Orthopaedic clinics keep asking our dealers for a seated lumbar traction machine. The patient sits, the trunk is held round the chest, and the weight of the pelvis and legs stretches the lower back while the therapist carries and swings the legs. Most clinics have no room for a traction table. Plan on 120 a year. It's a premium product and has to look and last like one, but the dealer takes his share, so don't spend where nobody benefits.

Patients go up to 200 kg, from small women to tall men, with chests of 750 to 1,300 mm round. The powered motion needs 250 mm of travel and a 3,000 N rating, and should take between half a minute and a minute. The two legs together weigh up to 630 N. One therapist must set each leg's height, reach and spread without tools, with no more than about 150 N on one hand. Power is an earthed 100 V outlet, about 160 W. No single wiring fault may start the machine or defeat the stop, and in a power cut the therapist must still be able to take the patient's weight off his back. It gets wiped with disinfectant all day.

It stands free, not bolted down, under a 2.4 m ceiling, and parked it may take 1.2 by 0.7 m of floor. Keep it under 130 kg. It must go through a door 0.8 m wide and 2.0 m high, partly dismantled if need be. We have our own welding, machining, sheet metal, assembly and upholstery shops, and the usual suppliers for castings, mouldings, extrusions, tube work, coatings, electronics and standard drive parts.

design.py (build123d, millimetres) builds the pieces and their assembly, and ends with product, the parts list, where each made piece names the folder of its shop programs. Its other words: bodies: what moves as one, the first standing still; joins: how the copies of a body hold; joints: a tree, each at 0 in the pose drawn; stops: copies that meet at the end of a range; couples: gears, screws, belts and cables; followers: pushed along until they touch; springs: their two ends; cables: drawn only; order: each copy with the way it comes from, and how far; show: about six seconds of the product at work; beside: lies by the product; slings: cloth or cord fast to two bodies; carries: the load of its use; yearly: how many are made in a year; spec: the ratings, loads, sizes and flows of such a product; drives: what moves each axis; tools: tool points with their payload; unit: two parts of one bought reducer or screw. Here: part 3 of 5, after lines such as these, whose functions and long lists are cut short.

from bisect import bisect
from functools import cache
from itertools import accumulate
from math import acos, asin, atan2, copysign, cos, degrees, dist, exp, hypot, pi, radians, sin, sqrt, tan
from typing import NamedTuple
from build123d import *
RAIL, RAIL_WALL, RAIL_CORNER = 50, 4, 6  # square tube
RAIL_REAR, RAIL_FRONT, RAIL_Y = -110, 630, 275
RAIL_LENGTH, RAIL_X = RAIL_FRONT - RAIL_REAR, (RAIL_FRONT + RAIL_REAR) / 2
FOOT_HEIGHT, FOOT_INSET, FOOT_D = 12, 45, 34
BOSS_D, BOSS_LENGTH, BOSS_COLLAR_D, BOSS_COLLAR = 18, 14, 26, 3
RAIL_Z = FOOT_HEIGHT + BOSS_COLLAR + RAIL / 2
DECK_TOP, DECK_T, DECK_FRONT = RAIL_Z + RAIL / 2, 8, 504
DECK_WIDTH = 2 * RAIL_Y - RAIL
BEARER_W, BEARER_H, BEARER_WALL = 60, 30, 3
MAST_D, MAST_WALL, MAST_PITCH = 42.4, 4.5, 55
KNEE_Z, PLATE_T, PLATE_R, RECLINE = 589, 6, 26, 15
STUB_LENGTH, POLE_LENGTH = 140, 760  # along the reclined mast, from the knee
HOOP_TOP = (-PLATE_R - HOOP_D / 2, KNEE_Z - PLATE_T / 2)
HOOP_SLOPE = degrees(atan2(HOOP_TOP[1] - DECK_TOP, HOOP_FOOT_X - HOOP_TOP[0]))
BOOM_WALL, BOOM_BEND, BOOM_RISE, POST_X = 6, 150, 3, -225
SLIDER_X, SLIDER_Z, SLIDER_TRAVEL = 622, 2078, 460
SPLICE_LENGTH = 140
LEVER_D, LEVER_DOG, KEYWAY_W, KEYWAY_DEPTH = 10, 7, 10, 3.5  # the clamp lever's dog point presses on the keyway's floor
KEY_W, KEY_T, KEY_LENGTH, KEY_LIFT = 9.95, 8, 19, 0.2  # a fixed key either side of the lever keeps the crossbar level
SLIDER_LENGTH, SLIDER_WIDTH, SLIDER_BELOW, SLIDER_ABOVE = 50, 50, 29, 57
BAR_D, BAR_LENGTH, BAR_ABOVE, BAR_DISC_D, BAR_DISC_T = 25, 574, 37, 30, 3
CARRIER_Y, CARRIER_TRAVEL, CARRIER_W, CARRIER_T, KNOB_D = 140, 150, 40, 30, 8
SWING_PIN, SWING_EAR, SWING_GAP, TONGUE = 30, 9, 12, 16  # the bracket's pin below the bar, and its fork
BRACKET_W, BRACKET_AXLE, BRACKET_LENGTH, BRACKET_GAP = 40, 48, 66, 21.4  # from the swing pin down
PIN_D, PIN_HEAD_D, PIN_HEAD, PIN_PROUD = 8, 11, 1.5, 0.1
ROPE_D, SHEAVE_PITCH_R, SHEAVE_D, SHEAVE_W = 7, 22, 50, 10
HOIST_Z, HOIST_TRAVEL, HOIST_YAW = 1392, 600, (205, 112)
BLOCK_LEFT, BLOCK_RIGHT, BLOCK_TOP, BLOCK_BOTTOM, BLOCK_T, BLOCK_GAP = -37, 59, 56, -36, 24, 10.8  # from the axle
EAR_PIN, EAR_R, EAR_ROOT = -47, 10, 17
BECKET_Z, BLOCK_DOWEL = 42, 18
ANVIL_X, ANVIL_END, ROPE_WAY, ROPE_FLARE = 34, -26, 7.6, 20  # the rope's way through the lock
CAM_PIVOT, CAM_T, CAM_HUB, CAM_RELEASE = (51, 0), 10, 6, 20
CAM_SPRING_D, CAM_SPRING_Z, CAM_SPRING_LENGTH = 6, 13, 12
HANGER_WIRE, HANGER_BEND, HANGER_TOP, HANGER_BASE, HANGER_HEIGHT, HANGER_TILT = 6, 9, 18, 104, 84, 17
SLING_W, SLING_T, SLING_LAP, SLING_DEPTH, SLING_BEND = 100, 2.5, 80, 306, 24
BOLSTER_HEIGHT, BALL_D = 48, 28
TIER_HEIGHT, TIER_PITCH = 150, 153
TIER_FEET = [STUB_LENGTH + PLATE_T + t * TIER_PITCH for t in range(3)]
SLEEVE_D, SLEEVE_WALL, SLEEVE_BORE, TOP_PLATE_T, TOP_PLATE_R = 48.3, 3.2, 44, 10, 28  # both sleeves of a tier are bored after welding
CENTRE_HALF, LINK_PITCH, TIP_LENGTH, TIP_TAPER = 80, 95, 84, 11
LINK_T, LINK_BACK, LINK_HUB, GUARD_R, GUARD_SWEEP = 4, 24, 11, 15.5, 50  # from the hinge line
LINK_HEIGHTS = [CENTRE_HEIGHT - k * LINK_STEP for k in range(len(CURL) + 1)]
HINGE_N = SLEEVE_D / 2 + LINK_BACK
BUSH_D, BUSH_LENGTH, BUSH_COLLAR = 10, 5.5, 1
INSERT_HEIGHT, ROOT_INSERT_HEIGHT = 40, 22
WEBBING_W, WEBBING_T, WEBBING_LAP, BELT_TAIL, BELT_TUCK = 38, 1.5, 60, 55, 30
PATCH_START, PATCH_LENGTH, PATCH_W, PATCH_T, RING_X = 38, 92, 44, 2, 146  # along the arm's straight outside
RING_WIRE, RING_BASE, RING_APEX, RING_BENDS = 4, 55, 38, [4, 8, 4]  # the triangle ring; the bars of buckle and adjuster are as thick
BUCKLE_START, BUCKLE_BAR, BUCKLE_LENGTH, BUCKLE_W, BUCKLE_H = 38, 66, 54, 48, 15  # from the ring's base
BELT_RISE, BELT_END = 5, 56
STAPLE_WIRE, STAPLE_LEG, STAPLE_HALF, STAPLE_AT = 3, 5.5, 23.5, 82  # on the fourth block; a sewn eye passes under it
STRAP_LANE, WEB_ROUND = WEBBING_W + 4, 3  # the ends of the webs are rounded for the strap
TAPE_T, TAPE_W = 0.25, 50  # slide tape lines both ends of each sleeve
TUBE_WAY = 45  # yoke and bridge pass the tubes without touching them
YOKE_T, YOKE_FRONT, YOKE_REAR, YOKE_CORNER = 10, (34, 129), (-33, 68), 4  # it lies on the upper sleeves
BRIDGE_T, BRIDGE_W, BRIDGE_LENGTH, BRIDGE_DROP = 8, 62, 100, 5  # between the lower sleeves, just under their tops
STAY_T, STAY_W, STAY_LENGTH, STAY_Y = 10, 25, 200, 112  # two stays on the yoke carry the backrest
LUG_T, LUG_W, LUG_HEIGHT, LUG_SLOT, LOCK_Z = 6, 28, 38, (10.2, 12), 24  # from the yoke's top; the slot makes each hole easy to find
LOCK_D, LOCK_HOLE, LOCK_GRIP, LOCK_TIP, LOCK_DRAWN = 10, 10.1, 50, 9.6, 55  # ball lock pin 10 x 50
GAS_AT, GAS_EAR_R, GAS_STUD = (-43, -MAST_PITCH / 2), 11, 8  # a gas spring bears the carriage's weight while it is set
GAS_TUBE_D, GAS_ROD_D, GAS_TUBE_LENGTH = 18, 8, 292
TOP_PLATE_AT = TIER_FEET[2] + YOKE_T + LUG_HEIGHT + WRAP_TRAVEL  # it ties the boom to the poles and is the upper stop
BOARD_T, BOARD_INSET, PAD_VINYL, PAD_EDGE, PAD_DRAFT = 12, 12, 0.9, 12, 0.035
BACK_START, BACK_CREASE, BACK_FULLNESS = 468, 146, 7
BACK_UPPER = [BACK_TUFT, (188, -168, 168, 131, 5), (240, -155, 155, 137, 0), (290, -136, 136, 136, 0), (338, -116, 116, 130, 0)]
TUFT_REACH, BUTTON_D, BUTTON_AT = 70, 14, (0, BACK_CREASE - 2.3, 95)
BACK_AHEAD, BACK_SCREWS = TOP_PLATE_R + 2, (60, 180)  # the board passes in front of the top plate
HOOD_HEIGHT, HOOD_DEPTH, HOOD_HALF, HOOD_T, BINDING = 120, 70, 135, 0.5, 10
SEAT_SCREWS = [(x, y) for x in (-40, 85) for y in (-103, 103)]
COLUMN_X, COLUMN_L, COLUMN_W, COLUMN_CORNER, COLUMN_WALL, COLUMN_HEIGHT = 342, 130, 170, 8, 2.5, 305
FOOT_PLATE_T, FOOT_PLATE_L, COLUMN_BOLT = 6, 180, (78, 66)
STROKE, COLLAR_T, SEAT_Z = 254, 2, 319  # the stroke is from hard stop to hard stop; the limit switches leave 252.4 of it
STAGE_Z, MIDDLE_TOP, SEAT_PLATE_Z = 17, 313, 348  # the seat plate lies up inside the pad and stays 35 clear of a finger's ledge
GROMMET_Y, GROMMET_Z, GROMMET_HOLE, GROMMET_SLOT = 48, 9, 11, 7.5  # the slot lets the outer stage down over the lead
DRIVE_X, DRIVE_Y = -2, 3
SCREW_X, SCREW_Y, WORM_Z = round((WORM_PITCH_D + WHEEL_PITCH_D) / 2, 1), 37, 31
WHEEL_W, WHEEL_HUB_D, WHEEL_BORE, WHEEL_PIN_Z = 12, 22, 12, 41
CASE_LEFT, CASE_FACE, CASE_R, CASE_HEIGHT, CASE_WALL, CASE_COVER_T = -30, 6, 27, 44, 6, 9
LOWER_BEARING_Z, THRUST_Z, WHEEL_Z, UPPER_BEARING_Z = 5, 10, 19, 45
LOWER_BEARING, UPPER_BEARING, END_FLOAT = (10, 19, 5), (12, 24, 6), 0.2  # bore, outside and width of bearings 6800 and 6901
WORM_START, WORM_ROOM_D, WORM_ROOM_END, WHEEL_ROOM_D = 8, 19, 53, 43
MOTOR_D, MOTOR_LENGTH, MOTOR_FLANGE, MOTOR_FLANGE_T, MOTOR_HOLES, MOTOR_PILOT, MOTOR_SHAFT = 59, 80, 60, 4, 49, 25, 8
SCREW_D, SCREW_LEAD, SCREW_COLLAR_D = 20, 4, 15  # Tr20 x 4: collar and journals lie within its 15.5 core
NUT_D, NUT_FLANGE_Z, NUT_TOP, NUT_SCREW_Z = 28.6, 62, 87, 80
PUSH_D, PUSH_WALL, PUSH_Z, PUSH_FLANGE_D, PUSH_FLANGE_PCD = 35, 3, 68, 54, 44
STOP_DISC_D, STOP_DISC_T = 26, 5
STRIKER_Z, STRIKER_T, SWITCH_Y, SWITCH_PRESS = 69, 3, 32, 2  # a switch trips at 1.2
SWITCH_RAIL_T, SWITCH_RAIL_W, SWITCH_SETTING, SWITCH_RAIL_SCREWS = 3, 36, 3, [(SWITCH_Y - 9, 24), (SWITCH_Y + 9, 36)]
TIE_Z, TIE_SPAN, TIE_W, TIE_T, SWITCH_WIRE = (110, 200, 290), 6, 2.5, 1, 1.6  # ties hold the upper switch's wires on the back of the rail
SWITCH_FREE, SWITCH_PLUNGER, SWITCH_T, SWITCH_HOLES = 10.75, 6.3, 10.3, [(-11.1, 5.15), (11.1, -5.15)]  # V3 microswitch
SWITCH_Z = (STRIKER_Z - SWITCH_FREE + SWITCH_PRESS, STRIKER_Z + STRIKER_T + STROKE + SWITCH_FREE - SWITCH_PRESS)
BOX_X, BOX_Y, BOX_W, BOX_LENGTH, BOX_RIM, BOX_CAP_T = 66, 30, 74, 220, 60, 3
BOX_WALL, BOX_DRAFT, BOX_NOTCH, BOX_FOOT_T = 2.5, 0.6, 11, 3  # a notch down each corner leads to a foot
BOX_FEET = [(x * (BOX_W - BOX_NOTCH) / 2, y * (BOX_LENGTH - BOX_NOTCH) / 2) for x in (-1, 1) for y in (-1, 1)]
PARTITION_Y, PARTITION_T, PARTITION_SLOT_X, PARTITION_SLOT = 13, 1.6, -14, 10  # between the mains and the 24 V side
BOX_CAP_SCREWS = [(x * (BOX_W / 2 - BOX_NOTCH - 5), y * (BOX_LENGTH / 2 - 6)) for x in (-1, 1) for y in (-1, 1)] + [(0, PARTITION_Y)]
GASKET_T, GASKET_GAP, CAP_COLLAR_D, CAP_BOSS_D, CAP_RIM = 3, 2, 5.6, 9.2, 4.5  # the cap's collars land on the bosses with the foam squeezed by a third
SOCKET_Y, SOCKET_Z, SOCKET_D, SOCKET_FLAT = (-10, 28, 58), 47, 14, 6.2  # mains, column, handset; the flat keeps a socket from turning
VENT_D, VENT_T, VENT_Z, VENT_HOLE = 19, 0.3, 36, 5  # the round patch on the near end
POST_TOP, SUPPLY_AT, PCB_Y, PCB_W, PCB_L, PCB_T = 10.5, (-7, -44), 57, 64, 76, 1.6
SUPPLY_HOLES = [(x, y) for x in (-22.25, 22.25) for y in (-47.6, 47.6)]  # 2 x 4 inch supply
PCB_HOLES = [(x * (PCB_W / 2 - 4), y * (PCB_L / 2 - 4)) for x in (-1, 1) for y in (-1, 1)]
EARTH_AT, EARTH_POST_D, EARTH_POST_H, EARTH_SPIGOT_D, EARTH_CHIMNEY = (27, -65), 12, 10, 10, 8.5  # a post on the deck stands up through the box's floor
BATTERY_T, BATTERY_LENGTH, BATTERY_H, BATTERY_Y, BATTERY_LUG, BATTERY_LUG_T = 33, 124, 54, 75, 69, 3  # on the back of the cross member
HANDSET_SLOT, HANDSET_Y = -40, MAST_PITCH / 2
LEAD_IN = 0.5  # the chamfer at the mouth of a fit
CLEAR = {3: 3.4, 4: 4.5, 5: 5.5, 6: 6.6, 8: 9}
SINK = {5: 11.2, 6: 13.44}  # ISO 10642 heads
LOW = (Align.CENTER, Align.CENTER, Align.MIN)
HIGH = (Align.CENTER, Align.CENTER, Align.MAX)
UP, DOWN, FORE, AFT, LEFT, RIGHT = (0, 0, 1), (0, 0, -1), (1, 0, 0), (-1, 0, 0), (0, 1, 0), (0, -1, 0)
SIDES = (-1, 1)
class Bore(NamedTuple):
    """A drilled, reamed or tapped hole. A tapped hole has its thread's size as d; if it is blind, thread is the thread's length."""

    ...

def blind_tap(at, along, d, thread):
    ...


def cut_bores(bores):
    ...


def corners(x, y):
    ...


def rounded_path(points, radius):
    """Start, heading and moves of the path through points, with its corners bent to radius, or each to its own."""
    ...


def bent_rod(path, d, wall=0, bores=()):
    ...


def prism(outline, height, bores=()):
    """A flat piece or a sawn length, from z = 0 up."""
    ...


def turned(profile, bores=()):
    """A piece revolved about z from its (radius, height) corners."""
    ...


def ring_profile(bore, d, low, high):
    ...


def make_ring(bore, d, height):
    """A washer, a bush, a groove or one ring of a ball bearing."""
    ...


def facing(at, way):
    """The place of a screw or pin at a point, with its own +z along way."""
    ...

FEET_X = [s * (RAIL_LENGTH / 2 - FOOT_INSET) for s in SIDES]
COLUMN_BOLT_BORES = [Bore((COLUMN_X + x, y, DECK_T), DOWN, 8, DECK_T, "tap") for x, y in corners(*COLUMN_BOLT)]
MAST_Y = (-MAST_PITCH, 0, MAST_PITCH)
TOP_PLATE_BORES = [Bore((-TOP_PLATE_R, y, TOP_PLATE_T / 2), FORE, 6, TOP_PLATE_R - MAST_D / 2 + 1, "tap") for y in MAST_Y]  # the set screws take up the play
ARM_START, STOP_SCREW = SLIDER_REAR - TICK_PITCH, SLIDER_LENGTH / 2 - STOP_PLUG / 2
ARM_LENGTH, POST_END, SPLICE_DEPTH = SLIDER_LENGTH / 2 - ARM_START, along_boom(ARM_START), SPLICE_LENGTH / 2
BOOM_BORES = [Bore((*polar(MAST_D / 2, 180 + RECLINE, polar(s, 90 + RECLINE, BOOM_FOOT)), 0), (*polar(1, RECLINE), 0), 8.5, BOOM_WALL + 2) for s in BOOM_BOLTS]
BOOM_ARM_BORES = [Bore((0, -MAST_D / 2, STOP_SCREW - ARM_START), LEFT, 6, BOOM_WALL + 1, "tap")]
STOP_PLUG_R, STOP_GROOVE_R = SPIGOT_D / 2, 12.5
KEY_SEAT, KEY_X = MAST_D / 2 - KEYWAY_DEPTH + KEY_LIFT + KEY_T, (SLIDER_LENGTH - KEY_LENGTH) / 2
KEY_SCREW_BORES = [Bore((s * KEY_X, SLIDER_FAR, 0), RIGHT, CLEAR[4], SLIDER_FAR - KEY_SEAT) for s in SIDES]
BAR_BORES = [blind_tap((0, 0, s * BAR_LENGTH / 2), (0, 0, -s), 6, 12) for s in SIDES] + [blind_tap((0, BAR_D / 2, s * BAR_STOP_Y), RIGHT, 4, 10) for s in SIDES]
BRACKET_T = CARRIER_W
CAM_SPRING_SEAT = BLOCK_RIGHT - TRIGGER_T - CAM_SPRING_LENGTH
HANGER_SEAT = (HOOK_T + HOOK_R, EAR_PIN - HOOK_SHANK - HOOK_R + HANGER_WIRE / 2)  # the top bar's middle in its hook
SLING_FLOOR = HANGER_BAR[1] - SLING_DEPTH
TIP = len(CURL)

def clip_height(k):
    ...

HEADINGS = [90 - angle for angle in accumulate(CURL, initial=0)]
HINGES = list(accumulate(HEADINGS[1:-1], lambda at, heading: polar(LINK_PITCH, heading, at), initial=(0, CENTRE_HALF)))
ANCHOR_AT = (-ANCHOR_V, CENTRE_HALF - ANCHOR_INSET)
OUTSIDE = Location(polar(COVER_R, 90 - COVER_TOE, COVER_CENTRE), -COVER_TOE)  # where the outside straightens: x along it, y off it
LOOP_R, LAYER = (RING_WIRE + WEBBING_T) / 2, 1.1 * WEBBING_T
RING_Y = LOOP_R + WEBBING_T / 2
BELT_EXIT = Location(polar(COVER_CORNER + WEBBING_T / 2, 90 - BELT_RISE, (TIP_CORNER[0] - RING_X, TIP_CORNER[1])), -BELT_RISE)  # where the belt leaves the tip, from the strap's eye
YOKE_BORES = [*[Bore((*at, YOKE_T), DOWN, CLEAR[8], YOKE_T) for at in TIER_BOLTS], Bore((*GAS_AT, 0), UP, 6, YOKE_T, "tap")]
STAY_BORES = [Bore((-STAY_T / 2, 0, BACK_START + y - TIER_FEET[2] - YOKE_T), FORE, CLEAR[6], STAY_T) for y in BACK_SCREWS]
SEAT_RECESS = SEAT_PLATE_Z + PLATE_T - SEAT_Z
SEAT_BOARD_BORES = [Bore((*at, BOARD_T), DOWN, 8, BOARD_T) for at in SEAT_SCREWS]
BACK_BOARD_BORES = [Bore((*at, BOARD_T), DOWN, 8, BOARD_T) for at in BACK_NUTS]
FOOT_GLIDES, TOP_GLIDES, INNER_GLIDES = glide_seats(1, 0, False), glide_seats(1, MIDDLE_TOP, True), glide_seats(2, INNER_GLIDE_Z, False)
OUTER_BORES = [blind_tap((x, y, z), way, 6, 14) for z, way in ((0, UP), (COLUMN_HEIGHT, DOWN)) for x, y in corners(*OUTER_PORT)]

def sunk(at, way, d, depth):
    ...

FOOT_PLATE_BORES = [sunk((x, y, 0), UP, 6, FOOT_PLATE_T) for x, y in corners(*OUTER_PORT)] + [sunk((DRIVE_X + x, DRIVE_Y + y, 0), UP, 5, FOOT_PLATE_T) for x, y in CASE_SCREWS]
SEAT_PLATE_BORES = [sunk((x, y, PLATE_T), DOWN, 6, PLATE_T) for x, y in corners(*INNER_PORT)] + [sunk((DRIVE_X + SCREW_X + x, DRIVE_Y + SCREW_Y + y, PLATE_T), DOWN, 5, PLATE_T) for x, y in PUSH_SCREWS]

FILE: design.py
STOP_DISC_BORES = [sunk((0, 0, STOP_DISC_T), DOWN, 6, STOP_DISC_T)]


def make_stop_disc():
    """Keeps the nut on the screw if the upper limit switch fails."""
    with BuildSketch() as outline:
        Circle(STOP_DISC_D / 2)
    return prism(outline.sketch, STOP_DISC_T, STOP_DISC_BORES)


def make_striker():
    with BuildSketch() as outline:
        reach = SCREW_X - CASE_LEFT - 2.5
        with Locations((-reach / 2, 0)):
            RectangleRounded(reach, 18, 2)
        Circle(PUSH_D / 2, mode=Mode.SUBTRACT)
    return prism(outline.sketch, STRIKER_T)


SWITCH_SCREWS = [(SWITCH_Y + along, z + way * up) for z, way in zip(SWITCH_Z, (1, -1)) for along, up in SWITCH_HOLES]


def make_switch_rail():
    low, high = 16, SWITCH_Z[1] + 11.5
    with BuildSketch() as outline:
        with Locations((SWITCH_Y, (low + high) / 2)):
            RectangleRounded(SWITCH_RAIL_W, high - low, 3)
        with Locations(*SWITCH_RAIL_SCREWS):
            Circle(CLEAR[4] / 2, mode=Mode.SUBTRACT)
        with Locations(*SWITCH_SCREWS):  # each switch is set to trip 0.8 before its hard stop
            SlotCenterToCenter(SWITCH_SETTING, CLEAR[3], rotation=90, mode=Mode.SUBTRACT)
        with Locations(*[(SWITCH_Y + s * (TIE_SPAN / 2 + TIE_T), z) for s in SIDES for z in TIE_Z]):
            Circle(CLEAR[3] / 2, mode=Mode.SUBTRACT)
    return prism(outline.sketch, SWITCH_RAIL_T)


# ================================================================ control box
POSTS = [(SUPPLY_AT[0] + x, SUPPLY_AT[1] + y) for x, y in SUPPLY_HOLES] + [(x, PCB_Y + y) for x, y in PCB_HOLES]
BOX_SLOPE, RIM = tan(radians(BOX_DRAFT)), Plane.XY.offset(BOX_RIM)
PILOT_D, PILOT_DEPTH = 2.3, 12  # for 2.9 tapping screws
EARTH_SEAT = Bore((*EARTH_AT, 0), UP, EARTH_POST_D + 0.2, EARTH_CHIMNEY, sink=EARTH_POST_D + 1.8)

def box_plan(inset):
    with BuildSketch() as plan:
        Rectangle(BOX_W - 2 * inset, BOX_LENGTH - 2 * inset)
        with Locations(*corners(BOX_W / 2, BOX_LENGTH / 2)):
            Rectangle(2 * (BOX_NOTCH + inset), 2 * (BOX_NOTCH + inset), mode=Mode.SUBTRACT)
        fillet(plan.vertices(), 2)
    return plan.sketch


def core_cap_bosses():
    """The cap's bosses are cored out from below."""
    height, r = BOX_RIM - PILOT_DEPTH - BOX_WALL, CAP_BOSS_D / 2 - 2
    with Locations(*BOX_CAP_SCREWS):
        Cone(r + height * BOX_SLOPE, r, height, align=LOW, mode=Mode.SUBTRACT)


def box_envelope():
    with BuildPart() as envelope:
        with BuildSketch(RIM):
            RectangleRounded(BOX_W, BOX_LENGTH, 3)
        extrude(amount=-BOX_RIM, taper=BOX_DRAFT)
        core_cap_bosses()
    return envelope.part


def box_tray():
    """The body as it is moulded; nothing but the sealed earth post passes its floor. A partition shuts the mains side off from the board and the 24 V leads."""
    depth = BOX_RIM - BOX_WALL
    with BuildPart() as tray:
        add(box_envelope())
        extrude(RIM * box_plan(BOX_WALL), -depth, taper=BOX_DRAFT, mode=Mode.SUBTRACT)
        with BuildSketch(RIM):
            with Locations(*corners(BOX_W / 2, BOX_LENGTH / 2)):
                RectangleRounded(2 * BOX_NOTCH, 2 * BOX_NOTCH, 2)
        extrude(amount=BOX_FOOT_T - BOX_RIM, taper=BOX_DRAFT, mode=Mode.SUBTRACT)
        with BuildSketch(Plane.YZ):
            half, root = PARTITION_T / 2, PARTITION_T / 2 + depth * BOX_SLOPE
            Polygon(*[(PARTITION_Y + y, z) for y, z in ((-root, BOX_WALL), (root, BOX_WALL), (half, BOX_RIM), (-half, BOX_RIM))], align=None)
        extrude(amount=BOX_W / 2 - 1, both=True)
        with Locations((PARTITION_SLOT_X, PARTITION_Y, BOX_RIM)):  # the slot for the supply's 24 V pair
            Cone(2.7, 3, PARTITION_SLOT, align=HIGH, mode=Mode.SUBTRACT)
        with Locations(*[(x, y, BOX_WALL) for x, y in BOX_CAP_SCREWS]):
            Cone(CAP_BOSS_D / 2 + depth * BOX_SLOPE, CAP_BOSS_D / 2, depth, align=LOW)
        core_cap_bosses()
        with Locations(*[(x, y, BOX_WALL) for x, y in POSTS]):
            Cone(3.1, 3, POST_TOP - BOX_WALL, align=LOW)
        with Locations((*EARTH_AT, BOX_WALL)):  # the O-ring's seat
            Cone(EARTH_SEAT.d / 2 + 2.1, EARTH_SEAT.d / 2 + 2, EARTH_CHIMNEY - BOX_WALL, align=LOW)
        cut_bores([EARTH_SEAT])
        cut_bores([Bore((x, y, BOX_RIM), DOWN, PILOT_D, PILOT_DEPTH) for x, y in BOX_CAP_SCREWS])
        cut_bores([Bore((x, y, POST_TOP), DOWN, PILOT_D, 8.6) for x, y in POSTS])
        cut_bores([Bore((x, y, 0), UP, CLEAR[4], BOX_FOOT_T) for x, y in BOX_FEET])
    return tray.part


def box_wall(out, along, z):
    """A place on the drafted outside of the wall that faces out; its y is up."""
    out = Vector(out)
    across, reach = Vector(UP).cross(out), (BOX_W if out.X else BOX_LENGTH) / 2 - (BOX_RIM - z) * BOX_SLOPE
    return Plane(out * reach + across * along + Vector(UP) * z, x_dir=across, z_dir=out - Vector(UP) * BOX_SLOPE)


SOCKET_WALLS = {FORE: SOCKET_Y, LEFT: (0,)}  # the battery's socket is in the far end
VENT = box_wall(RIGHT, 0, VENT_Z)
VENT_BORES = [Bore((0, -BOX_LENGTH / 2, VENT_Z), LEFT, VENT_HOLE, BOX_WALL + 1)]


def socket_holes(out):
    with BuildSketch(Plane(box_wall(out, 0, BOX_RIM).origin, x_dir=Vector(UP).cross(Vector(out)), z_dir=out)) as holes:
        with Locations(*[(along, SOCKET_Z - BOX_RIM) for along in SOCKET_WALLS[out]]):
            Circle(SOCKET_D / 2 + 0.15)
        with Locations((0, SOCKET_Z - BOX_RIM + SOCKET_FLAT + 0.15)):
            Rectangle(BOX_LENGTH, SOCKET_D, align=(Align.CENTER, Align.MIN), mode=Mode.SUBTRACT)
    return holes.sketch


def make_box_body():
    with BuildPart() as body:
        add(box_tray())
        for out in SOCKET_WALLS:
            extrude(socket_holes(out), -BOX_WALL - 1, mode=Mode.SUBTRACT)
        cut_bores(VENT_BORES)
    return body.part


def make_box_gasket():
    """Soft closed-cell EPDM foam, stuck on the body's rim, partition and bosses."""
    with BuildSketch() as outline:
        add(box_plan(0))
        add(box_plan(BOX_WALL), mode=Mode.SUBTRACT)
        with Locations((0, PARTITION_Y)):
            Rectangle(BOX_W - BOX_WALL, BOX_WALL)
        with Locations(*BOX_CAP_SCREWS):
            Circle(CAP_BOSS_D / 2 + 0.4)
            Circle(CAP_COLLAR_D / 2 + 0.1, mode=Mode.SUBTRACT)
    return prism(outline.sketch, GASKET_T)


def make_box_cap():
    """A rim under it enters each compartment, and keeps the gasket in place."""
    end, gap = BOX_LENGTH / 2 - BOX_NOTCH - BOX_WALL - 0.3, BOX_WALL / 2 + 0.3
    with BuildPart() as cap:
        extrude(box_plan(0), BOX_CAP_T, dir=UP, taper=2)
        fillet(cap.faces().sort_by(Axis.Z)[-1].edges(), 1.5)
        with BuildSketch(Plane((0, 0, 0), x_dir=AFT, z_dir=DOWN)):
            for near, far in ((-end, PARTITION_Y - gap), (PARTITION_Y + gap, end)):
                with Locations((0, (near + far) / 2)):
                    rim = RectangleRounded(BOX_W - 2 * BOX_WALL - 0.6, far - near, 3)
                    RectangleRounded(rim.width - 3.6, far - near - 3.6, 1.2, mode=Mode.SUBTRACT)
            with Locations(BOX_CAP_SCREWS[-1]):
                Rectangle(CAP_BOSS_D + 2, CAP_BOSS_D, mode=Mode.SUBTRACT)
        extrude(amount=CAP_RIM, taper=1)
        with Locations(*BOX_CAP_SCREWS):
            Cylinder(CAP_COLLAR_D / 2, GASKET_GAP, align=HIGH)
        cut_bores([Bore((x, y, -GASKET_GAP), UP, 3.2, GASKET_GAP + BOX_CAP_T) for x, y in BOX_CAP_SCREWS])
    return cap.part


def make_relay_board():
    with BuildSketch() as outline:
        Rectangle(PCB_W, PCB_L)
        with Locations(*PCB_HOLES):
            Circle(1.6, mode=Mode.SUBTRACT)
    return prism(outline.sketch, PCB_T)


# ================================================================ bought parts
def socket_screw(profile, key, top):
    with BuildPart() as screw:
        add(turned(profile))
        with BuildSketch(Plane.XY.offset(top)):
            RegularPolygon(key / 2, 6, major_radius=False)
        extrude(amount=-0.6 * key, mode=Mode.SUBTRACT)
    return screw.part


def shank(d, length):
    return [(0, -length), (0.4 * d, -length), (d / 2, 0.1 * d - length)]


def make_cap_screw(d, length):  # ISO 4762
    head, key = {3: (5.5, 2.5), 4: (7, 3), 5: (8.5, 4), 6: (10, 5), 8: (13, 6)}[d]
    return socket_screw([*shank(d, length), (d / 2, 0), (head / 2, 0), (head / 2, 0.9 * d), (0.45 * head, d), (0, d)], key, d)


def make_button_screw(d, length):  # ISO 7380
    head, key = {4: (7.6, 2.5), 5: (9.5, 3), 6: (10.5, 4)}[d]
    return socket_screw([*shank(d, length), (d / 2, 0), (head / 2, 0), (head / 2, 0.1 * d), (0.41 * head, 0.36 * d), (0.26 * head, 0.55 * d), (0, 0.55 * d)], key, 0.55 * d)


def make_sunk_screw(d, length):  # ISO 10642
    return socket_screw([*shank(d, length), (d / 2, (d - SINK[d]) / 2), (SINK[d] / 2, 0), (0, 0)], d - 2, 0)


def make_set_screw(d, length):  # ISO 4026
    return socket_screw([*shank(d, length), (d / 2, 0), (0, 0)], d / 2, 0)


def make_tapping_screw(length):  # 2.9 pan head
    with BuildPart() as screw:
        add(turned([(0, -length), (0.3, -length), (1.45, 2.3 - length), (1.45, 0), (2.75, 0), (2.75, 1.3), (1.8, 2.4), (0, 2.4)]))
        with Locations((0, 0, 2.4)), PolarLocations(0, 2, angular_range=180):
            Box(3, 0.6, 2.4, mode=Mode.SUBTRACT)
    return screw.part


def make_lock_nut():  # ISO 10511 M3
    with BuildPart() as nut:
        with BuildSketch():
            RegularPolygon(2.75, 6, major_radius=False)
        extrude(amount=2.4)
        Cylinder(2.6, 3.9, align=LOW)
        Cylinder(1.5, 3.9, align=LOW, mode=Mode.SUBTRACT)
    return nut.part


def make_dowel(d, length):  # ISO 2338
    return turned([(0, 0), (0.4 * d, 0), (d / 2, 0.1 * d), (d / 2, length - 0.1 * d), (0.4 * d, length), (0, length)])


def make_e_clip(groove, thickness):  # DIN 6799
    with BuildSketch() as clip:
        Circle(groove)
        Circle(groove / 2, mode=Mode.SUBTRACT)
        Rectangle(2 * groove, groove - 0.8, align=(Align.MIN, Align.CENTER), mode=Mode.SUBTRACT)
    return prism(clip.sketch, thickness)


def make_hinge_bush():
    low = BUSH_COLLAR - BUSH_LENGTH
    return turned([(4, low), (BUSH_D / 2 + 0.02, low), (BUSH_D / 2 + 0.02, 0), (7.5, 0), (7.5, BUSH_COLLAR), (4, BUSH_COLLAR)])


def make_levelling_foot():
    with BuildPart() as foot:
        add(turned([(0, -FOOT_HEIGHT), (FOOT_D / 2, -FOOT_HEIGHT), (FOOT_D / 2, 4 - FOOT_HEIGHT), (9, 7 - FOOT_HEIGHT), (5, 7 - FOOT_HEIGHT), (5, 24), (4, 25), (0, 25)]))
        with BuildSketch():
            RegularPolygon(8.5, 6, major_radius=False)
        extrude(amount=7 - FOOT_HEIGHT)
    return foot.part


def make_tee_nut():
    """Its four prongs bite into the board, and are left out."""
    return turned([(3, -10.7), (3.85, -10.7), (3.85, 0), (9.5, 0), (9.5, 1.3), (3, 1.3)])


def make_pole_plug():
    r = MAST_D / 2 - MAST_WALL
    ribs = [corner for z in (-13, -9, -5) for corner in ((r - 1, z), (r + 0.3, z + 1), (r + 0.3, z + 1.5), (r - 1, z + 1.5))]  # they bend over in the tube
    return turned([(r - 2, -14), (r - 1, -14), *ribs, (r - 1, 0), (MAST_D / 2, 0), (MAST_D / 2, 2), (MAST_D / 2 - 2, 4), (0, 4), (0, 1), (r - 2, 1)])


def make_lock_pin():
    """Its two balls stand out behind the pole's far wall, and sink into the pin while the button in its knob is pressed."""
    r, tip, ball = LOCK_D / 2, -LOCK_GRIP - LOCK_TIP, 1.9
    knob = [(7, 0), (7, 2.5), (9.5, 2.5), (11, 4), (11, 16), (9.5, 17.5), (4, 17.5), (4, 21.5), (0, 21.5)]
    with BuildPart() as pin:
        add(turned([(0, tip), (r - 1.5, tip), (r, tip + 1.5), (r, 0), *knob]))
        with Locations(*[(s * (r + 1 - ball), 0, -LOCK_GRIP - ball) for s in SIDES]):
            Sphere(ball)
    return pin.part


def make_gas_spring_tube():
    """It hangs from its stud's shoulder, rod down."""
    r, rod, end = GAS_TUBE_D / 2, GAS_ROD_D / 2 + 0.1, -GAS_TUBE_LENGTH
    return turned([(0, -6), (rod, -6), (rod, end), (r - 1.5, end), (r, end + 1.5), (r, -3), (r - 3, 0), (3, 0), (3, GAS_STUD - LEAD_IN), (3 - LEAD_IN, GAS_STUD), (0, GAS_STUD)])


def make_gas_spring_rod():
    r = GAS_ROD_D / 2
    return turned([*shank(6, GAS_STUD), (3, 0), (r, 0), (r, GAS_TUBE_LENGTH), (0, GAS_TUBE_LENGTH)])


KNOB_STUD = 10


def make_star_knob():
    with BuildPart() as knob:
        with BuildSketch(Plane.XY.offset(7)) as star:
            Circle(16)
            with PolarLocations(18, 7):
                Circle(4.5, mode=Mode.SUBTRACT)
            fillet(star.vertices(), 1.9)
        extrude(amount=12)
        fillet(knob.faces().sort_by(Axis.Z)[-1].edges(), 1.2)
        add(turned([*shank(KNOB_D, KNOB_STUD), (KNOB_D / 2, 0), (7, 0), (8, 7), (8, 20), (0, 20)]))
    return knob.part


LEVER_STUD = 20


def make_clamp_lever():
    with BuildPart() as lever:
        for x, z, w, h in [(0, 18, 5.7, 4.6), (19, 22, 5, 3.9), (41, 31, 5.9, 4), (63, 35, 6.3, 3.7)]:
            with BuildSketch(Plane.YZ.offset(x)):
                with Locations((0, z)):
                    Ellipse(w, h)
        loft()
        add(turned([(0, -LEVER_STUD), (LEVER_DOG / 2, -LEVER_STUD), (LEVER_DOG / 2, 4.5 - LEVER_STUD), (LEVER_D / 2, 6 - LEVER_STUD), (LEVER_D / 2, 0), (8, 0), (8, 6), (10.5, 6), (9.5, 25), (8, 26), (0, 26)]))
    return lever.part


def make_rope_ball():
    """A knot in its far side keeps it on the rope; knot and recess are left out."""
    with BuildPart() as ball:
        Sphere(BALL_D / 2)
        Cylinder(ROPE_D / 2, BALL_D, mode=Mode.SUBTRACT)
    return ball.part


ROPE_BALL_AT = (29, HANGER_SEAT[1] + 9, HANGER_SEAT[0])
LOCKED_X, LOCKED_LENGTH = ANVIL_X + ROPE_D / 2, 24


def make_locked_rope():
    """The stretch of the rope that lies between cam and anvil; the rest of it is among the cables."""
    with BuildPart() as rope:
        with Locations(Plane((LOCKED_X, CAM_PIVOT[1] + CAM_HUB, 0), z_dir=RIGHT)):
            Cylinder(ROPE_D / 2, LOCKED_LENGTH, align=LOW)
    return rope.part


def make_buckle_ring():
    return bent_rod(rounded_path([(0, 0), (0, -RING_BASE / 2), (RING_APEX, 0), (0, RING_BASE / 2), (0, 0)], RING_BENDS), RING_WIRE)


def make_buckle():
    """It hooks into the ring. The belt turns round its bar, and the lever's cam pinches it there."""
    start, end, hook, cam = BUCKLE_START, BUCKLE_START + BUCKLE_LENGTH, RING_APEX - 9.2, 3
    with BuildPart() as buckle:
        with BuildSketch():
            Polygon((start, 0), (end, 0), (end, BUCKLE_H - 5), (end - 12, BUCKLE_H), (start + 8, BUCKLE_H), (start, BUCKLE_H - 7), align=None)
        extrude(amount=BUCKLE_W / 2, both=True)
        with Locations((start + 3, 0, 0)):
            Box(BUCKLE_LENGTH, BUCKLE_H, WEBBING_W + 2, align=(Align.MIN, Align.MIN, Align.CENTER), mode=Mode.SUBTRACT)
        with Locations((BUCKLE_BAR, RING_Y)):
            Cylinder(RING_WIRE / 2, BUCKLE_W - 2)
        with Locations((BUCKLE_BAR, 2 * RING_Y - 0.2 + cam)):
            Cylinder(cam, BUCKLE_W - 2)
        with Locations((BUCKLE_BAR - 8, BUCKLE_H - 4, 0)):  # the lever lies between the cheeks
            Box(end + 6 - BUCKLE_BAR, 3, WEBBING_W + 1, align=(Align.MIN, Align.MIN, Align.CENTER))
        with BuildSketch():
            Polygon((start + 1, 5.6), (start + 1, 8), (hook - 2.5, 8), (hook - 2.5, 0), (hook + 5, 0), (hook + 5, 1.4), (hook, 1.4), (hook, 5.6), align=None)
        extrude(amount=4, both=True)
    return buckle.part


def make_belt_adjuster():
    """The strap is sewn round its first bar; the belt turns round the sliding bar, and is pinched under it."""
    bar = BELT_EXIT * Pos(-BELT_END, LOOP_R)
    with BuildPart() as adjuster:
        with BuildSketch():
            with Locations((0, RING_Y)):
                Circle(RING_WIRE / 2 + 0.5)
            with Locations(bar * Pos(2, -1.5)):
                RectangleRounded(10, 8.4, 2)
            make_hull()
        extrude(amount=BUCKLE_W / 2 - 1, both=True)
        Box(100, 40, WEBBING_W, mode=Mode.SUBTRACT)
        with Locations((0, RING_Y), bar):
            Cylinder(RING_WIRE / 2, WEBBING_W + 2)
        with Locations(bar * Pos(3, -LOOP_R)), GridLocations(1, WEBBING_T + 1.8, 1, 2):
            Box(6, 2, WEBBING_W + 2)
    return adjuster.part


def make_back_button():
    r = BUTTON_D / 2
    with BuildPart() as button:
        with BuildSketch(Plane.XZ):
            Ellipse(r, 2.5)
            split(bisect_by=Plane.YZ)
        revolve(axis=Axis.Z)
    return button.part


def bearing_ring(sizes, race, inner):
    bore, outside, width = sizes
    return make_ring(bore, race, width) if inner else make_ring(race + 0.2, outside, width)


THRUST_BALL_BEARING_BORE = 12  # bore of the shaft washer
THRUST_BALL_BEARING_OD = 26  # outside diameter of the housing washer
THRUST_BALL_BEARING_H = 9  # height
THRUST_BALL_BEARING_HB = 13  # bore of the housing washer, clear of the shaft
THRUST_BALL_BEARING_R = 0.3  # smallest corner radius of the washers
THRUST_BALL_BEARING_BALL = 4.762  # ball diameter
THRUST_BALL_BEARING_N = 11  # balls


def thrust_ball_bearing_helper(bore, outside):
    with BuildPart() as washer:
        Cylinder(outside / 2, (THRUST_BALL_BEARING_H - 0.55 * THRUST_BALL_BEARING_BALL) / 2, align=(Align.CENTER, Align.CENTER, Align.MIN))
        Cylinder(bore / 2, THRUST_BALL_BEARING_H, mode=Mode.SUBTRACT)
        fillet(washer.edges().filter_by(GeomType.CIRCLE).group_by(Axis.Z)[0], THRUST_BALL_BEARING_R)
        with Locations((0, 0, THRUST_BALL_BEARING_H / 2 + 0.02 * THRUST_BALL_BEARING_BALL - 0.02)):
            Torus((THRUST_BALL_BEARING_BORE + THRUST_BALL_BEARING_OD) / 4, 0.52 * THRUST_BALL_BEARING_BALL, mode=Mode.SUBTRACT)  # the groove that the balls run in
    return washer.part


def make_thrust_ball_bearing_housing_washer():
    return thrust_ball_bearing_helper(THRUST_BALL_BEARING_HB, THRUST_BALL_BEARING_OD)


def make_thrust_ball_bearing_balls():
    with BuildPart() as balls:
        Cylinder((THRUST_BALL_BEARING_BORE + THRUST_BALL_BEARING_OD) / 4 + 0.58 * THRUST_BALL_BEARING_BALL, 0.35 * THRUST_BALL_BEARING_BALL)  # the cage
        Cylinder((THRUST_BALL_BEARING_BORE + THRUST_BALL_BEARING_OD) / 4 - 0.58 * THRUST_BALL_BEARING_BALL, THRUST_BALL_BEARING_H, mode=Mode.SUBTRACT)
        with PolarLocations((THRUST_BALL_BEARING_BORE + THRUST_BALL_BEARING_OD) / 4, THRUST_BALL_BEARING_N):
            Sphere(THRUST_BALL_BEARING_BALL / 2)
    return Pos(0, 0, THRUST_BALL_BEARING_H / 2) * balls.part


def make_thrust_ball_bearing_shaft_washer():
    return Location((0, 0, THRUST_BALL_BEARING_H), (180, 0, 0)) * thrust_ball_bearing_helper(THRUST_BALL_BEARING_BORE, THRUST_BALL_BEARING_OD - 0.2)


def make_motor():
    """Along z from its flange's face, the shaft pointing up."""
    with BuildPart() as motor:
        with BuildSketch():
            RectangleRounded(MOTOR_FLANGE, MOTOR_FLANGE, 4)
            with GridLocations(MOTOR_HOLES, MOTOR_HOLES, 2, 2):
                Circle(CLEAR[4] / 2, mode=Mode.SUBTRACT)
        extrude(amount=-MOTOR_FLANGE_T)
        Cylinder(MOTOR_D / 2, MOTOR_LENGTH, align=HIGH)
        fillet(motor.edges().sort_by(Axis.Z)[0], 4)
        Cylinder(MOTOR_PILOT / 2 - 0.02, 1.5, align=LOW)
        Cylinder(MOTOR_SHAFT / 2 + 0.04, 60, mode=Mode.SUBTRACT)
    return motor.part


def make_motor_shaft():
    with BuildPart() as shaft:
        Cylinder(MOTOR_SHAFT / 2, 42, align=LOW)
        chamfer(shaft.edges().sort_by(Axis.Z)[-1], 0.6)
        with Locations((-MOTOR_SHAFT / 2, 0, 42)):  # the flat for the worm's set screw
            Box(1, MOTOR_SHAFT, 24, mode=Mode.SUBTRACT)
    return shaft.part


SCREW_TOP = NUT_TOP + STROKE
CASE_TOP = CASE_HEIGHT + CASE_COVER_T


def make_lead_screw():
    steps = [(LOWER_BEARING[0], LOWER_BEARING_Z, THRUST_Z + 0.5), (WHEEL_BORE, THRUST_Z + 0.5, UPPER_BEARING_Z + UPPER_BEARING[2])]
    steps += [(SCREW_COLLAR_D, steps[-1][2], CASE_TOP), (SCREW_D, CASE_TOP, SCREW_TOP)]
    profile = [(0, LOWER_BEARING_Z), *[(d / 2, z) for d, *span in steps for z in span], (0, SCREW_TOP)]
    return turned(profile, [Bore((-SCREW_D / 2, 0, WHEEL_PIN_Z), FORE, 4, SCREW_D), blind_tap((0, 0, SCREW_TOP), DOWN, 6, 14)])


NUT_BORES = [Bore((0, s * NUT_D / 2, NUT_SCREW_Z), (0, -s, 0), 4, 6, "tap") for s in SIDES]


def make_lead_nut():
    bore = SCREW_D / 2 + 0.05
    return turned([(bore, NUT_FLANGE_Z), (PUSH_D / 2 + 1.5, NUT_FLANGE_Z), (PUSH_D / 2 + 1.5, PUSH_Z), (NUT_D / 2, PUSH_Z), (NUT_D / 2, NUT_TOP), (bore, NUT_TOP)], NUT_BORES)


def make_safety_nut():
    return turned(ring_profile(SCREW_D + 0.4, 28, CASE_TOP, NUT_FLANGE_Z))


def make_limit_switch():
    """V3 microswitch, the version with a bent common tab: x along it, y toward the plunger, its side on z = 0."""
    with BuildPart() as body:
        with BuildSketch():
            RectangleRounded(27.8, 15.9, 1)
            with Locations(*SWITCH_HOLES):
                Circle(1.55, mode=Mode.SUBTRACT)
        extrude(amount=SWITCH_T)
        cut_bores([Bore((SWITCH_PLUNGER, 8, SWITCH_T / 2), RIGHT, 3.4, 6)])
        with Locations((-2, -9, SWITCH_T / 2)):  # the common tab is bent along the base
            Box(0.5, 3, 4.8)
        with Locations((2.75, -10.5, SWITCH_T / 2)):
            Box(10, 0.5, 4.8)
        with Locations(*[(17.4, y, SWITCH_T / 2) for y in (4.5, -1.5)]):
            Box(9, 0.5, 4.8)
    return body.part


def make_switch_plunger():
    with BuildPart() as plunger:
        with Locations(Plane((SWITCH_PLUNGER, SWITCH_FREE, SWITCH_T / 2), z_dir=RIGHT)):
            Cylinder(1.6, 6, align=LOW)
        fillet(plunger.edges().group_by(Axis.Y)[-1], 1)
    return plunger.part


def make_cable_tie():
    """Through two holes of the rail, whose back lies on z = 0, and round the wires."""
    depth = SWITCH_RAIL_T + SWITCH_WIRE
    with BuildPart() as tie:
        with BuildSketch(Plane.XZ):
            with Locations((0, SWITCH_RAIL_T - depth / 2)):
                RectangleRounded(TIE_SPAN + 2 * TIE_T, depth + 2 * TIE_T, TIE_T)
                Rectangle(TIE_SPAN, depth, mode=Mode.SUBTRACT)
        extrude(amount=TIE_W / 2, both=True)
        with Locations((0, 0, -SWITCH_WIRE)):
            Box(5, 4.7, 3.6, align=HIGH)
    return tie.part


def make_grommet():
    r = GROMMET_HOLE / 2
    return turned([(3.3, -3), (r + 1.5, -3), (r + 1.5, 0), (r, 0), (r, COLUMN_WALL), (r + 0.6, COLUMN_WALL), (r - 0.8, COLUMN_WALL + 5), (3.3, COLUMN_WALL + 5)])


def make_power_supply():
    with BuildPart() as supply:
        with BuildSketch():
            Rectangle(50.8, 101.6)
            with Locations(*SUPPLY_HOLES):
                Circle(1.7, mode=Mode.SUBTRACT)
        extrude(amount=PCB_T)
        for x, y, w, length, height in [(0, 10, 30, 28, 24), (-21, 0, 4, 70, 25), (21, 10, 4, 50, 25), (0, -45, 16, 8, 11), (0, 45, 24, 8, 11)]:  # transformer, heat sinks, headers
            with Locations((x, y, PCB_T)):
                Box(w, length, height, align=LOW)
        with Locations((-7, -22, PCB_T), (12, -28, PCB_T)):
            Cylinder(8.5, 24, align=LOW)
    return supply.part


BATTERY_NIPPLE = Plane((-BATTERY_LENGTH / 2 - 8, 14, BATTERY_T / 2), z_dir=FORE)


def make_battery():
    """Its back lies on z = 0, with a lug at each end; its lead leaves through a moulded nipple."""
    with BuildPart() as battery:
        Box(BATTERY_LENGTH, BATTERY_H, BATTERY_T, align=LOW)
        fillet(battery.edges().filter_by(Axis.X), 6)
        with BuildSketch():
            SlotOverall(2 * BATTERY_LUG + 16, 16)
        extrude(amount=BATTERY_LUG_T)
        with Locations(BATTERY_NIPPLE):
            Cone(4, 5.5, 8, align=LOW)
        cut_bores([Bore((s * BATTERY_LUG, 0, 0), UP, CLEAR[4], BATTERY_LUG_T) for s in SIDES])
    return battery.part


def make_o_ring(bore, cord):
    with BuildPart() as ring:
        Torus((bore + cord) / 2, cord / 2)
    return ring.part


def make_panel_socket():
    """The panel's outside lies on z = 0."""
    with BuildPart() as socket:
        add(turned([(0, -14), (SOCKET_D / 2, -14), (SOCKET_D / 2, 0), (9, 0), (9, 2), (5, 2), (5, -9), (0, -9)]))
        with Locations((0, SOCKET_FLAT, 0)):
            Box(SOCKET_D, 2, 14, align=(Align.CENTER, Align.MIN, Align.MAX), mode=Mode.SUBTRACT)
        with Locations((0, 5, 2)):  # the key
            Box(2, 1.6, 11, align=HIGH)
    return socket.part


def make_socket_nut():
    with BuildSketch() as nut:
        RegularPolygon(8.5, 6, major_radius=False)
        Circle(SOCKET_D / 2, mode=Mode.SUBTRACT)
    return prism(nut.sketch, 3)


PLUG_LENGTH = 46


def make_cable_plug():
    ribs = [corner for k in range(5) for r, z in [(6 - 0.4 * k, 26 + 4 * k)] for corner in ((r - 1.2, z), (r - 1.2, z + 1.5), (r, z + 1.5), (r, z + 4))]
    with BuildPart() as plug:
        add(turned([(0, -8.5), (5, -8.5), (5, 2), (8, 2), (7.5, 26), *ribs, (0, PLUG_LENGTH)]))
        with Locations((0, 5, 2)):
            Box(2.2, 1.8, 11, align=HIGH, mode=Mode.SUBTRACT)
    return plug.part


def make_mains_plug():
    """NEMA 5-15P, lying on z = 0 with its cord toward -x."""
    with BuildPart() as plug:
        Box(32, 24, 20, align=(Align.MIN, Align.CENTER, Align.MIN))
        fillet(plug.edges().filter_by(Axis.X), 5)
        with Locations(*[(40, s * 6.35, 6) for s in SIDES]):
            Box(16, 1.5, 6.3)
        with Locations(Plane((32, 0, 16), z_dir=FORE)):
            Cylinder(2.4, 20, align=LOW)
        with Locations(Plane((0, 0, 10), z_dir=AFT)):
            Cone(7, 4.5, 16, align=LOW)
    return plug.part


EARTH_WASHER_T = 0.6


def make_earth_tag():
    with BuildPart() as tag:
        with BuildSketch():
            Circle(5)
            Rectangle(14, 4, align=(Align.MIN, Align.CENTER))
            Circle(2.65, mode=Mode.SUBTRACT)
        extrude(amount=0.8)
        with Locations(Plane((9, 0, 2.2), z_dir=FORE)):
            Cylinder(2.2, 8, align=LOW)
    return tag.part


HANDSET_LENGTH = 125


def make_handset():
    """It hangs by a hook whose inside lies on z = 0; its stop button, ready lamp, two run buttons and heavy-load key face away from the mast."""
    with BuildPart() as handset:
        with BuildSketch(Plane.YZ.offset(-17)):
            with Locations((0, -6 - HANDSET_LENGTH / 2)):
                RectangleRounded(46, HANDSET_LENGTH, 14)
        extrude(amount=-20)
        fillet(handset.edges().filter_by(Plane.YZ), 5)
        with BuildSketch(Plane.XZ):
            Polygon((-22, -20), (-17, -20), (-14, -8), (-14, 0), (-3, 0), (-3, -9), (1, -9), (1, 4), (-18, 4), (-22, -6), align=None)
        extrude(amount=7, both=True)
        for z, r in ((-53, 2), (-69, 10), (-93, 10), (-115, 6)):
            with Locations(Plane((-37, 0, z), z_dir=AFT)):
                Cylinder(r, 1.5, align=LOW)
        with Locations(Plane((-37, 0, -33), z_dir=AFT)):
            add(turned([(0, 0), (8, 0), (8, 6), (14, 6), (14, 10), (9, 13), (0, 14)]))
    return handset.part


# ================================================================ where every copy stands
def frame(at, x, z):
    return Location(Plane(at, x_dir=x, z_dir=z))


def heads(place, bores, out=0):
    """The places of screws in these holes, standing out of their mouths by so much."""
    return [place * facing(Vector(hole.at) - Vector(hole.along) * out, -Vector(hole.along)) for hole in bores]


MAST = Location((0, 0, KNEE_Z), (0, -RECLINE, 0))
RAILS = [Pos(RAIL_X, s * RAIL_Y, RAIL_Z) for s in SIDES]
DECK = Pos(0, 0, DECK_TOP - DECK_T)
TOP_PLATE, YOKE, BRIDGE = (MAST * Pos(0, 0, s) for s in (TOP_PLATE_AT, TIER_FEET[2], TIER_FEET[1] - BRIDGE_DROP - BRIDGE_T))
SLEEVES = [MAST * Pos(0, s * MAST_PITCH, foot) for foot in TIER_FEET[:2] for s in SIDES]
STAYS = [YOKE * Pos(BACK_AHEAD - STAY_T / 2, s * STAY_Y, YOKE_T) for s in SIDES]
LUGS = [YOKE * frame((0, s * (MAST_PITCH + TUBE_WAY / 2), YOKE_T), (-s, 0, 0), (0, s, 0)) for s in SIDES]
LOCK_PIN = LUGS[1] * Pos(0, LOCK_Z, LUG_T) * Rot(0, 0, 90)
BOOM = Rot(90, 0, 0)
SLIDER = Location((SLIDER_X, 0, SLIDER_Z), (0, -BOOM_RISE, 0))
BOOM_ARM = SLIDER * frame((ARM_START, 0, 0), LEFT, FORE)
BAR = Pos((SLIDER * Pos(0, 0, BAR_ABOVE)).position)
CARRIERS = [BAR * Pos(0, s * CARRIER_Y, 0) for s in SIDES]
BRACKETS = [carrier * Pos(0, 0, -SWING_PIN) for carrier in CARRIERS]
SHEAVE_Y = [s * (SHEAVE_W + 0.4) / 2 for s in SIDES]
HOISTS = [Location((BAR.position.X + SHEAVE_PITCH_R, s * CARRIER_Y + y, HOIST_Z), (0, 0, yaw)) * Rot(90, 0, 0) for s, y, yaw in zip(SIDES, SHEAVE_Y, HOIST_YAW)]
TIERS = [MAST * Pos(HINGE_N, 0, foot + TIER_PITCH / 2) for foot in TIER_FEET[:2]]
ARMS = [tier * Rot(180 * (s < 0), 0, 0) for tier in TIERS for s in SIDES]
LINKS = [[tier * Location((0, -CENTRE_HALF), 90) for tier in TIERS]] + [[arm * Location(hinge, heading) for arm in ARMS] for hinge, heading in zip(HINGES, HEADINGS[1:])]
OUTSIDES = [arm * OUTSIDE for arm in ARMS]
EYES = [at * Pos(RING_X, 0, 0) for at in OUTSIDES]
BACK = MAST * frame((BACK_AHEAD, 0, BACK_START), LEFT, FORE)

HOOD_TOP = BACK_UPPER[-1][0] - BOARD_INSET
COLUMN = Pos(COLUMN_X, 0, DECK_TOP + FOOT_PLATE_T)
FOOT_PLATE, SEAT_PLATE, STAGE, SEAT = (COLUMN * Pos(0, 0, z) for z in (-FOOT_PLATE_T, SEAT_PLATE_Z, STAGE_Z, SEAT_Z))
SEAT_BOARD = SEAT * Pos(0, 0, SEAT_RECESS)
DRIVE = COLUMN * Pos(DRIVE_X, DRIVE_Y, 0)
SPINDLE = DRIVE * Pos(SCREW_X, SCREW_Y, 0)
MOTOR = DRIVE * frame((0, CASE_FACE, WORM_Z), FORE, LEFT)
WORM = MOTOR * Pos(0, 0, WORM_START - CASE_FACE)
SWITCH_RAIL = DRIVE * frame((CASE_LEFT - SWITCH_RAIL_T, 0, 0), LEFT, FORE)
SWITCHES = [SWITCH_RAIL * Pos(SWITCH_Y, SWITCH_Z[0], SWITCH_RAIL_T), SWITCH_RAIL * Pos(SWITCH_Y, SWITCH_Z[1], SWITCH_RAIL_T + SWITCH_T) * Rot(180, 0, 0)]
BOX = Pos(BOX_X, BOX_Y, DECK_TOP)
SOCKETS = [BOX * box_wall(out, along, SOCKET_Z).location for out, row in SOCKET_WALLS.items() for along in row]
CROSS_MEMBER = Pos(0, DECK_WIDTH / 2, RAIL_Z) * Rot(90, 0, 0)
BATTERY = frame((-RAIL / 2, BATTERY_Y, RAIL_Z), RIGHT, AFT)
EARTH_POST = BOX * Pos(*EARTH_AT)
HANDSET = YOKE * Pos(HANDSET_SLOT + 1, HANDSET_Y, YOKE_T)
MAINS_PLUG = Location((-100, 130, 0), (0, 0, 80))
LINK_NAMES = ["Centre", "First", "Second", "Third", "Fourth", "Tip"]
LEADS = ["Mains", "Column", "Handset", "Battery"]

PLACES = {
    "Rail": RAILS,
    "Rail cap": [rail * Rot(0, 0, turn) * Rot(90, 0, 0) for rail in RAILS for turn in (0, 180)],
    "Foot boss": [rail * Pos(x, 0, -RAIL / 2) for rail in RAILS for x in FEET_X],
    "Levelling foot": [rail * Pos(x, 0, -RAIL / 2 - BOSS_COLLAR) for rail in RAILS for x in FEET_X],
    "Cross member": [CROSS_MEMBER],
    "Deck bearer": [DECK * Pos(x, DECK_WIDTH / 2, -BEARER_H / 2) * Rot(90, 0, 0) for x in (COLUMN_X, DECK_FRONT - BEARER_W / 2)],
    "Deck": [DECK],
    "Hoop": [Location((HOOP_TOP[0], 0, HOOP_TOP[1]), (0, HOOP_SLOPE, 0))],
    "Mast tube": [Pos(0, y, DECK_TOP) for y in MAST_Y],
    "Knee plate": [Pos(0, 0, KNEE_Z - PLATE_T)],
    "Pole": [MAST * Pos(0, s * MAST_PITCH, 0) for s in SIDES],
    "Mast stub": [MAST],
    "Rest plate": [MAST * Pos(0, 0, STUB_LENGTH)],
    "Spigot": [MAST * Pos(0, 0, TIER_FEET[0])],
    "Pole plug": [MAST * Pos(0, s * MAST_PITCH, POLE_LENGTH) for s in SIDES],
    "Top plate": [TOP_PLATE],
    "Top plate screw": heads(TOP_PLATE, TOP_PLATE_BORES, 8 + MAST_D / 2 - TOP_PLATE_R),
    "Boom": [BOOM],
    "Boom splice": [BOOM_ARM * Pos(0, 0, SPLICE_DEPTH - SPLICE_LENGTH)],
    "Boom arm": [BOOM_ARM],
    "Boom bolt": heads(BOOM, BOOM_BORES),
    "End stop": [SLIDER * facing((SLIDER_LENGTH / 2, 0, 0), FORE)],
    "End stop screw": heads(BOOM_ARM, BOOM_ARM_BORES, 8 + STOP_GROOVE_R - MAST_D / 2),
    "Tip pad": [SLIDER],
    "Slider": [SLIDER],
    "Slider key": [SLIDER * frame((s * KEY_X, KEY_SEAT - KEY_T, 0), (s, 0, 0), LEFT) for s in SIDES],
    "Key screw": heads(SLIDER, KEY_SCREW_BORES),
    "Clamp lever": [SLIDER * frame((0, MAST_D / 2 - KEYWAY_DEPTH + LEVER_STUD, 0), AFT, LEFT)],
    "Crossbar": [BAR * Rot(90, 0, 0)],
    "Crossbar set screw": [SLIDER * facing((BAR_D / 2 + 12, 0, BAR_ABOVE), FORE)],
    "Bar disc": heads(BAR * Rot(90, 0, 0), BAR_BORES[:2]),
    "Bar disc screw": heads(BAR * Rot(90, 0, 0), BAR_BORES[:2], BAR_DISC_T),
    "Carrier stop screw": heads(BAR * Rot(90, 0, 0), BAR_BORES[2:]),
    "Carrier": CARRIERS,
    "Star knob": [carrier * facing((BAR_D / 2 + KNOB_STUD, 0, 0), FORE) for carrier in CARRIERS],
    "Pulley bracket": BRACKETS,
    "Bracket pin": [at * facing((CARRIER_W / 2, 0, 0), FORE) for at in BRACKETS] + [at * facing((0, BRACKET_T / 2, -BRACKET_AXLE), LEFT) for at in BRACKETS],
    "Block pin": [hoist * Pos(0, y, BLOCK_T / 2) for hoist in HOISTS for y in (0, EAR_PIN)],
    "Pin screw": [at * facing((-CARRIER_W / 2 - PIN_PROUD, 0, 0), AFT) for at in BRACKETS] + [at * facing((0, -BRACKET_T / 2 - PIN_PROUD, -BRACKET_AXLE), RIGHT) for at in BRACKETS] + [hoist * facing((0, y, -BLOCK_T / 2 - PIN_PROUD), DOWN) for hoist in HOISTS for y in (0, EAR_PIN)],
    "Sheave": [at * facing((0, y, -BRACKET_AXLE), LEFT) for at in BRACKETS for y in SHEAVE_Y] + HOISTS,
    "Block front": HOISTS,
    "Block rear": HOISTS,
    "Block dowel": [hoist * Pos(*at, -BLOCK_DOWEL / 2) for hoist in HOISTS for at in (CAM_PIVOT, (0, BECKET_Z))],
    "Lock cam": [hoist * Pos(*CAM_PIVOT, -CAM_T / 2) for hoist in HOISTS],
    "Cam spring": [hoist * facing((CAM_SPRING_SEAT, CAM_SPRING_Z, 0), FORE) for hoist in HOISTS],
    "Hook": [hoist * frame((0, EAR_PIN, 0), (0, 0, s), (-s, 0, 0)) for hoist in HOISTS for s in SIDES],
    "Hanger": [hoist * Pos(0, HANGER_SEAT[1], s * HANGER_SEAT[0]) * Rot(-s * HANGER_TILT, 0, 0) for hoist in HOISTS for s in SIDES],
    "Sling": [hoist * frame((0, 0, 0), UP, AFT) for hoist in HOISTS],
    "Bolster foam": (bolsters := [hoist * frame((0, SLING_FLOOR + SLING_T / 2, 0), FORE, LEFT) for hoist in HOISTS]),
    "Bolster cover": bolsters,
    "Locked rope": HOISTS,
    "Rope ball": [hoist * facing(ROPE_BALL_AT, FORE) for hoist in HOISTS],
    **{f"{name} block": places for name, places in zip(LINK_NAMES, LINKS)},
    **{f"{name} face plate": [at * frame((0, -LINK_HUB, 0), FORE, RIGHT) for at in places] for name, places in zip(LINK_NAMES, LINKS[:TIP])},
    "Tip face plate": LINKS[TIP],
    **{f"{name} cushion": places for name, places in zip(LINK_NAMES, LINKS)},
    **{f"{name} hinge pin": places for name, places in zip(LINK_NAMES[1:], LINKS[1:])},
    "Hinge bush": [at * frame((0, 0, s * LINK_HEIGHTS[k] / 2), FORE, (0, 0, s)) for k in range(1, TIP + 1) for at in LINKS[k] for s in SIDES],
    "Hinge clip": [at * frame((0, 0, s * clip_height(k)), RIGHT, (0, 0, s)) for k in range(1, TIP + 1) for at in LINKS[k] for s in SIDES],
    "Root insert": [at * Pos(0, 0, s * (STRAP_LANE + ROOT_INSERT_HEIGHT) / 2) for at in LINKS[1] for s in SIDES],
    "Gap insert": [at for places in LINKS[2:] for at in places],
    "Sleeve": SLEEVES,
    "Slide tape": [sleeve * Pos(0, 0, z) for sleeve in SLEEVES for z in (0, TIER_PITCH - TAPE_W)],
    "Bridge": [BRIDGE],
    "Yoke": [YOKE],
    "Tier bolt": heads(YOKE, YOKE_BORES[:2]),
    "Back stay": STAYS,
    "Lock lug": LUGS,
    "Lock pin": [LOCK_PIN],
    "Gas spring tube": [YOKE * Pos(*GAS_AT)],
    "Gas spring rod": [MAST * Pos(*GAS_AT, TIER_FEET[0])],
    "Belt anchor": [arm * Pos(*ANCHOR_AT) for arm in ARMS],
    "Anchor clip": [arm * frame((*ANCHOR_AT, s * clip_height(1)), LEFT, (0, 0, s)) for arm in ARMS for s in SIDES],
    "Belt staple": [at * frame((STAPLE_AT, LINK_BACK, 0), LEFT, FORE) for at in LINKS[TIP - 1]],
    "Centre padding": [arm * Rot(90, 0, 0) for arm in ARMS],
    "Centre cover": [tier * Rot(90, 0, 0) for tier in TIERS],
    **{f"{side} {part}": ARMS for side in ("Left", "Right") for part in ("padding", "gusset")},
    "Root flap": ARMS,
    "Outer cover": ARMS,
    "Inner cover": ARMS,
    "Liner": ARMS,
    "Patch": [at * frame((0, 0, 0), FORE, LEFT) for at in OUTSIDES],
    "Wrap strap": ARMS,
    "Belt adjuster": EYES[::2],
    "Buckle ring": [at * Pos(0, RING_Y, 0) * Rot(90, 0, 0) for at in EYES[1::2]],
    "Buckle": EYES[1::2],
    "Belt": TIERS,
    **{f"Back {part}": [BACK] for part in ("board", "foam", "cover", "top panel")},
    "Back button": [BACK * Pos(*BUTTON_AT)],
    "Back screw": [at for stay in STAYS for at in heads(stay, STAY_BORES)],
    "Hood": [BACK * frame((0, HOOD_TOP - HOOD_HEIGHT / 2, 0), FORE, RIGHT)],
    "Hood binding": [BACK * frame((0, HOOD_TOP - BINDING / 2, 0), FORE, RIGHT)],
    "Seat board": [SEAT_BOARD],
    **{f"Seat {part}": [SEAT] for part in ("foam", "cover", "left panel", "right panel")},
    "Tee nut": heads(SEAT_BOARD, SEAT_BOARD_BORES) + heads(BACK, BACK_BOARD_BORES),
    "Seat screw": [SEAT_PLATE * facing((x, y, 0), DOWN) for x, y in SEAT_SCREWS],
    "Seat plate": [SEAT_PLATE],
    "Foot plate": [FOOT_PLATE],
    "Column washer": heads(DECK, COLUMN_BOLT_BORES, FOOT_PLATE_T),
    "Column bolt": heads(DECK, COLUMN_BOLT_BORES, FOOT_PLATE_T + 1.6),
    "Outer column": [COLUMN],
    "Middle column": [STAGE],
    "Inner column": [STAGE],
    "Glide": [COLUMN * Location(seat) for seat in INNER_GLIDES],
    "Top glide": [COLUMN * Location(seat) for seat in TOP_GLIDES],
    "Foot glide": [COLUMN * Location(seat) for seat in FOOT_GLIDES],
    "Column collar": [COLUMN * Pos(0, 0, COLUMN_HEIGHT)],
    "Collar screw": heads(COLUMN, OUTER_BORES[4:], COLLAR_T),
    "Port screw": heads(FOOT_PLATE, FOOT_PLATE_BORES[:4]) + heads(SEAT_PLATE, SEAT_PLATE_BORES[:4]),
    "Case screw": heads(FOOT_PLATE, FOOT_PLATE_BORES[4:]),
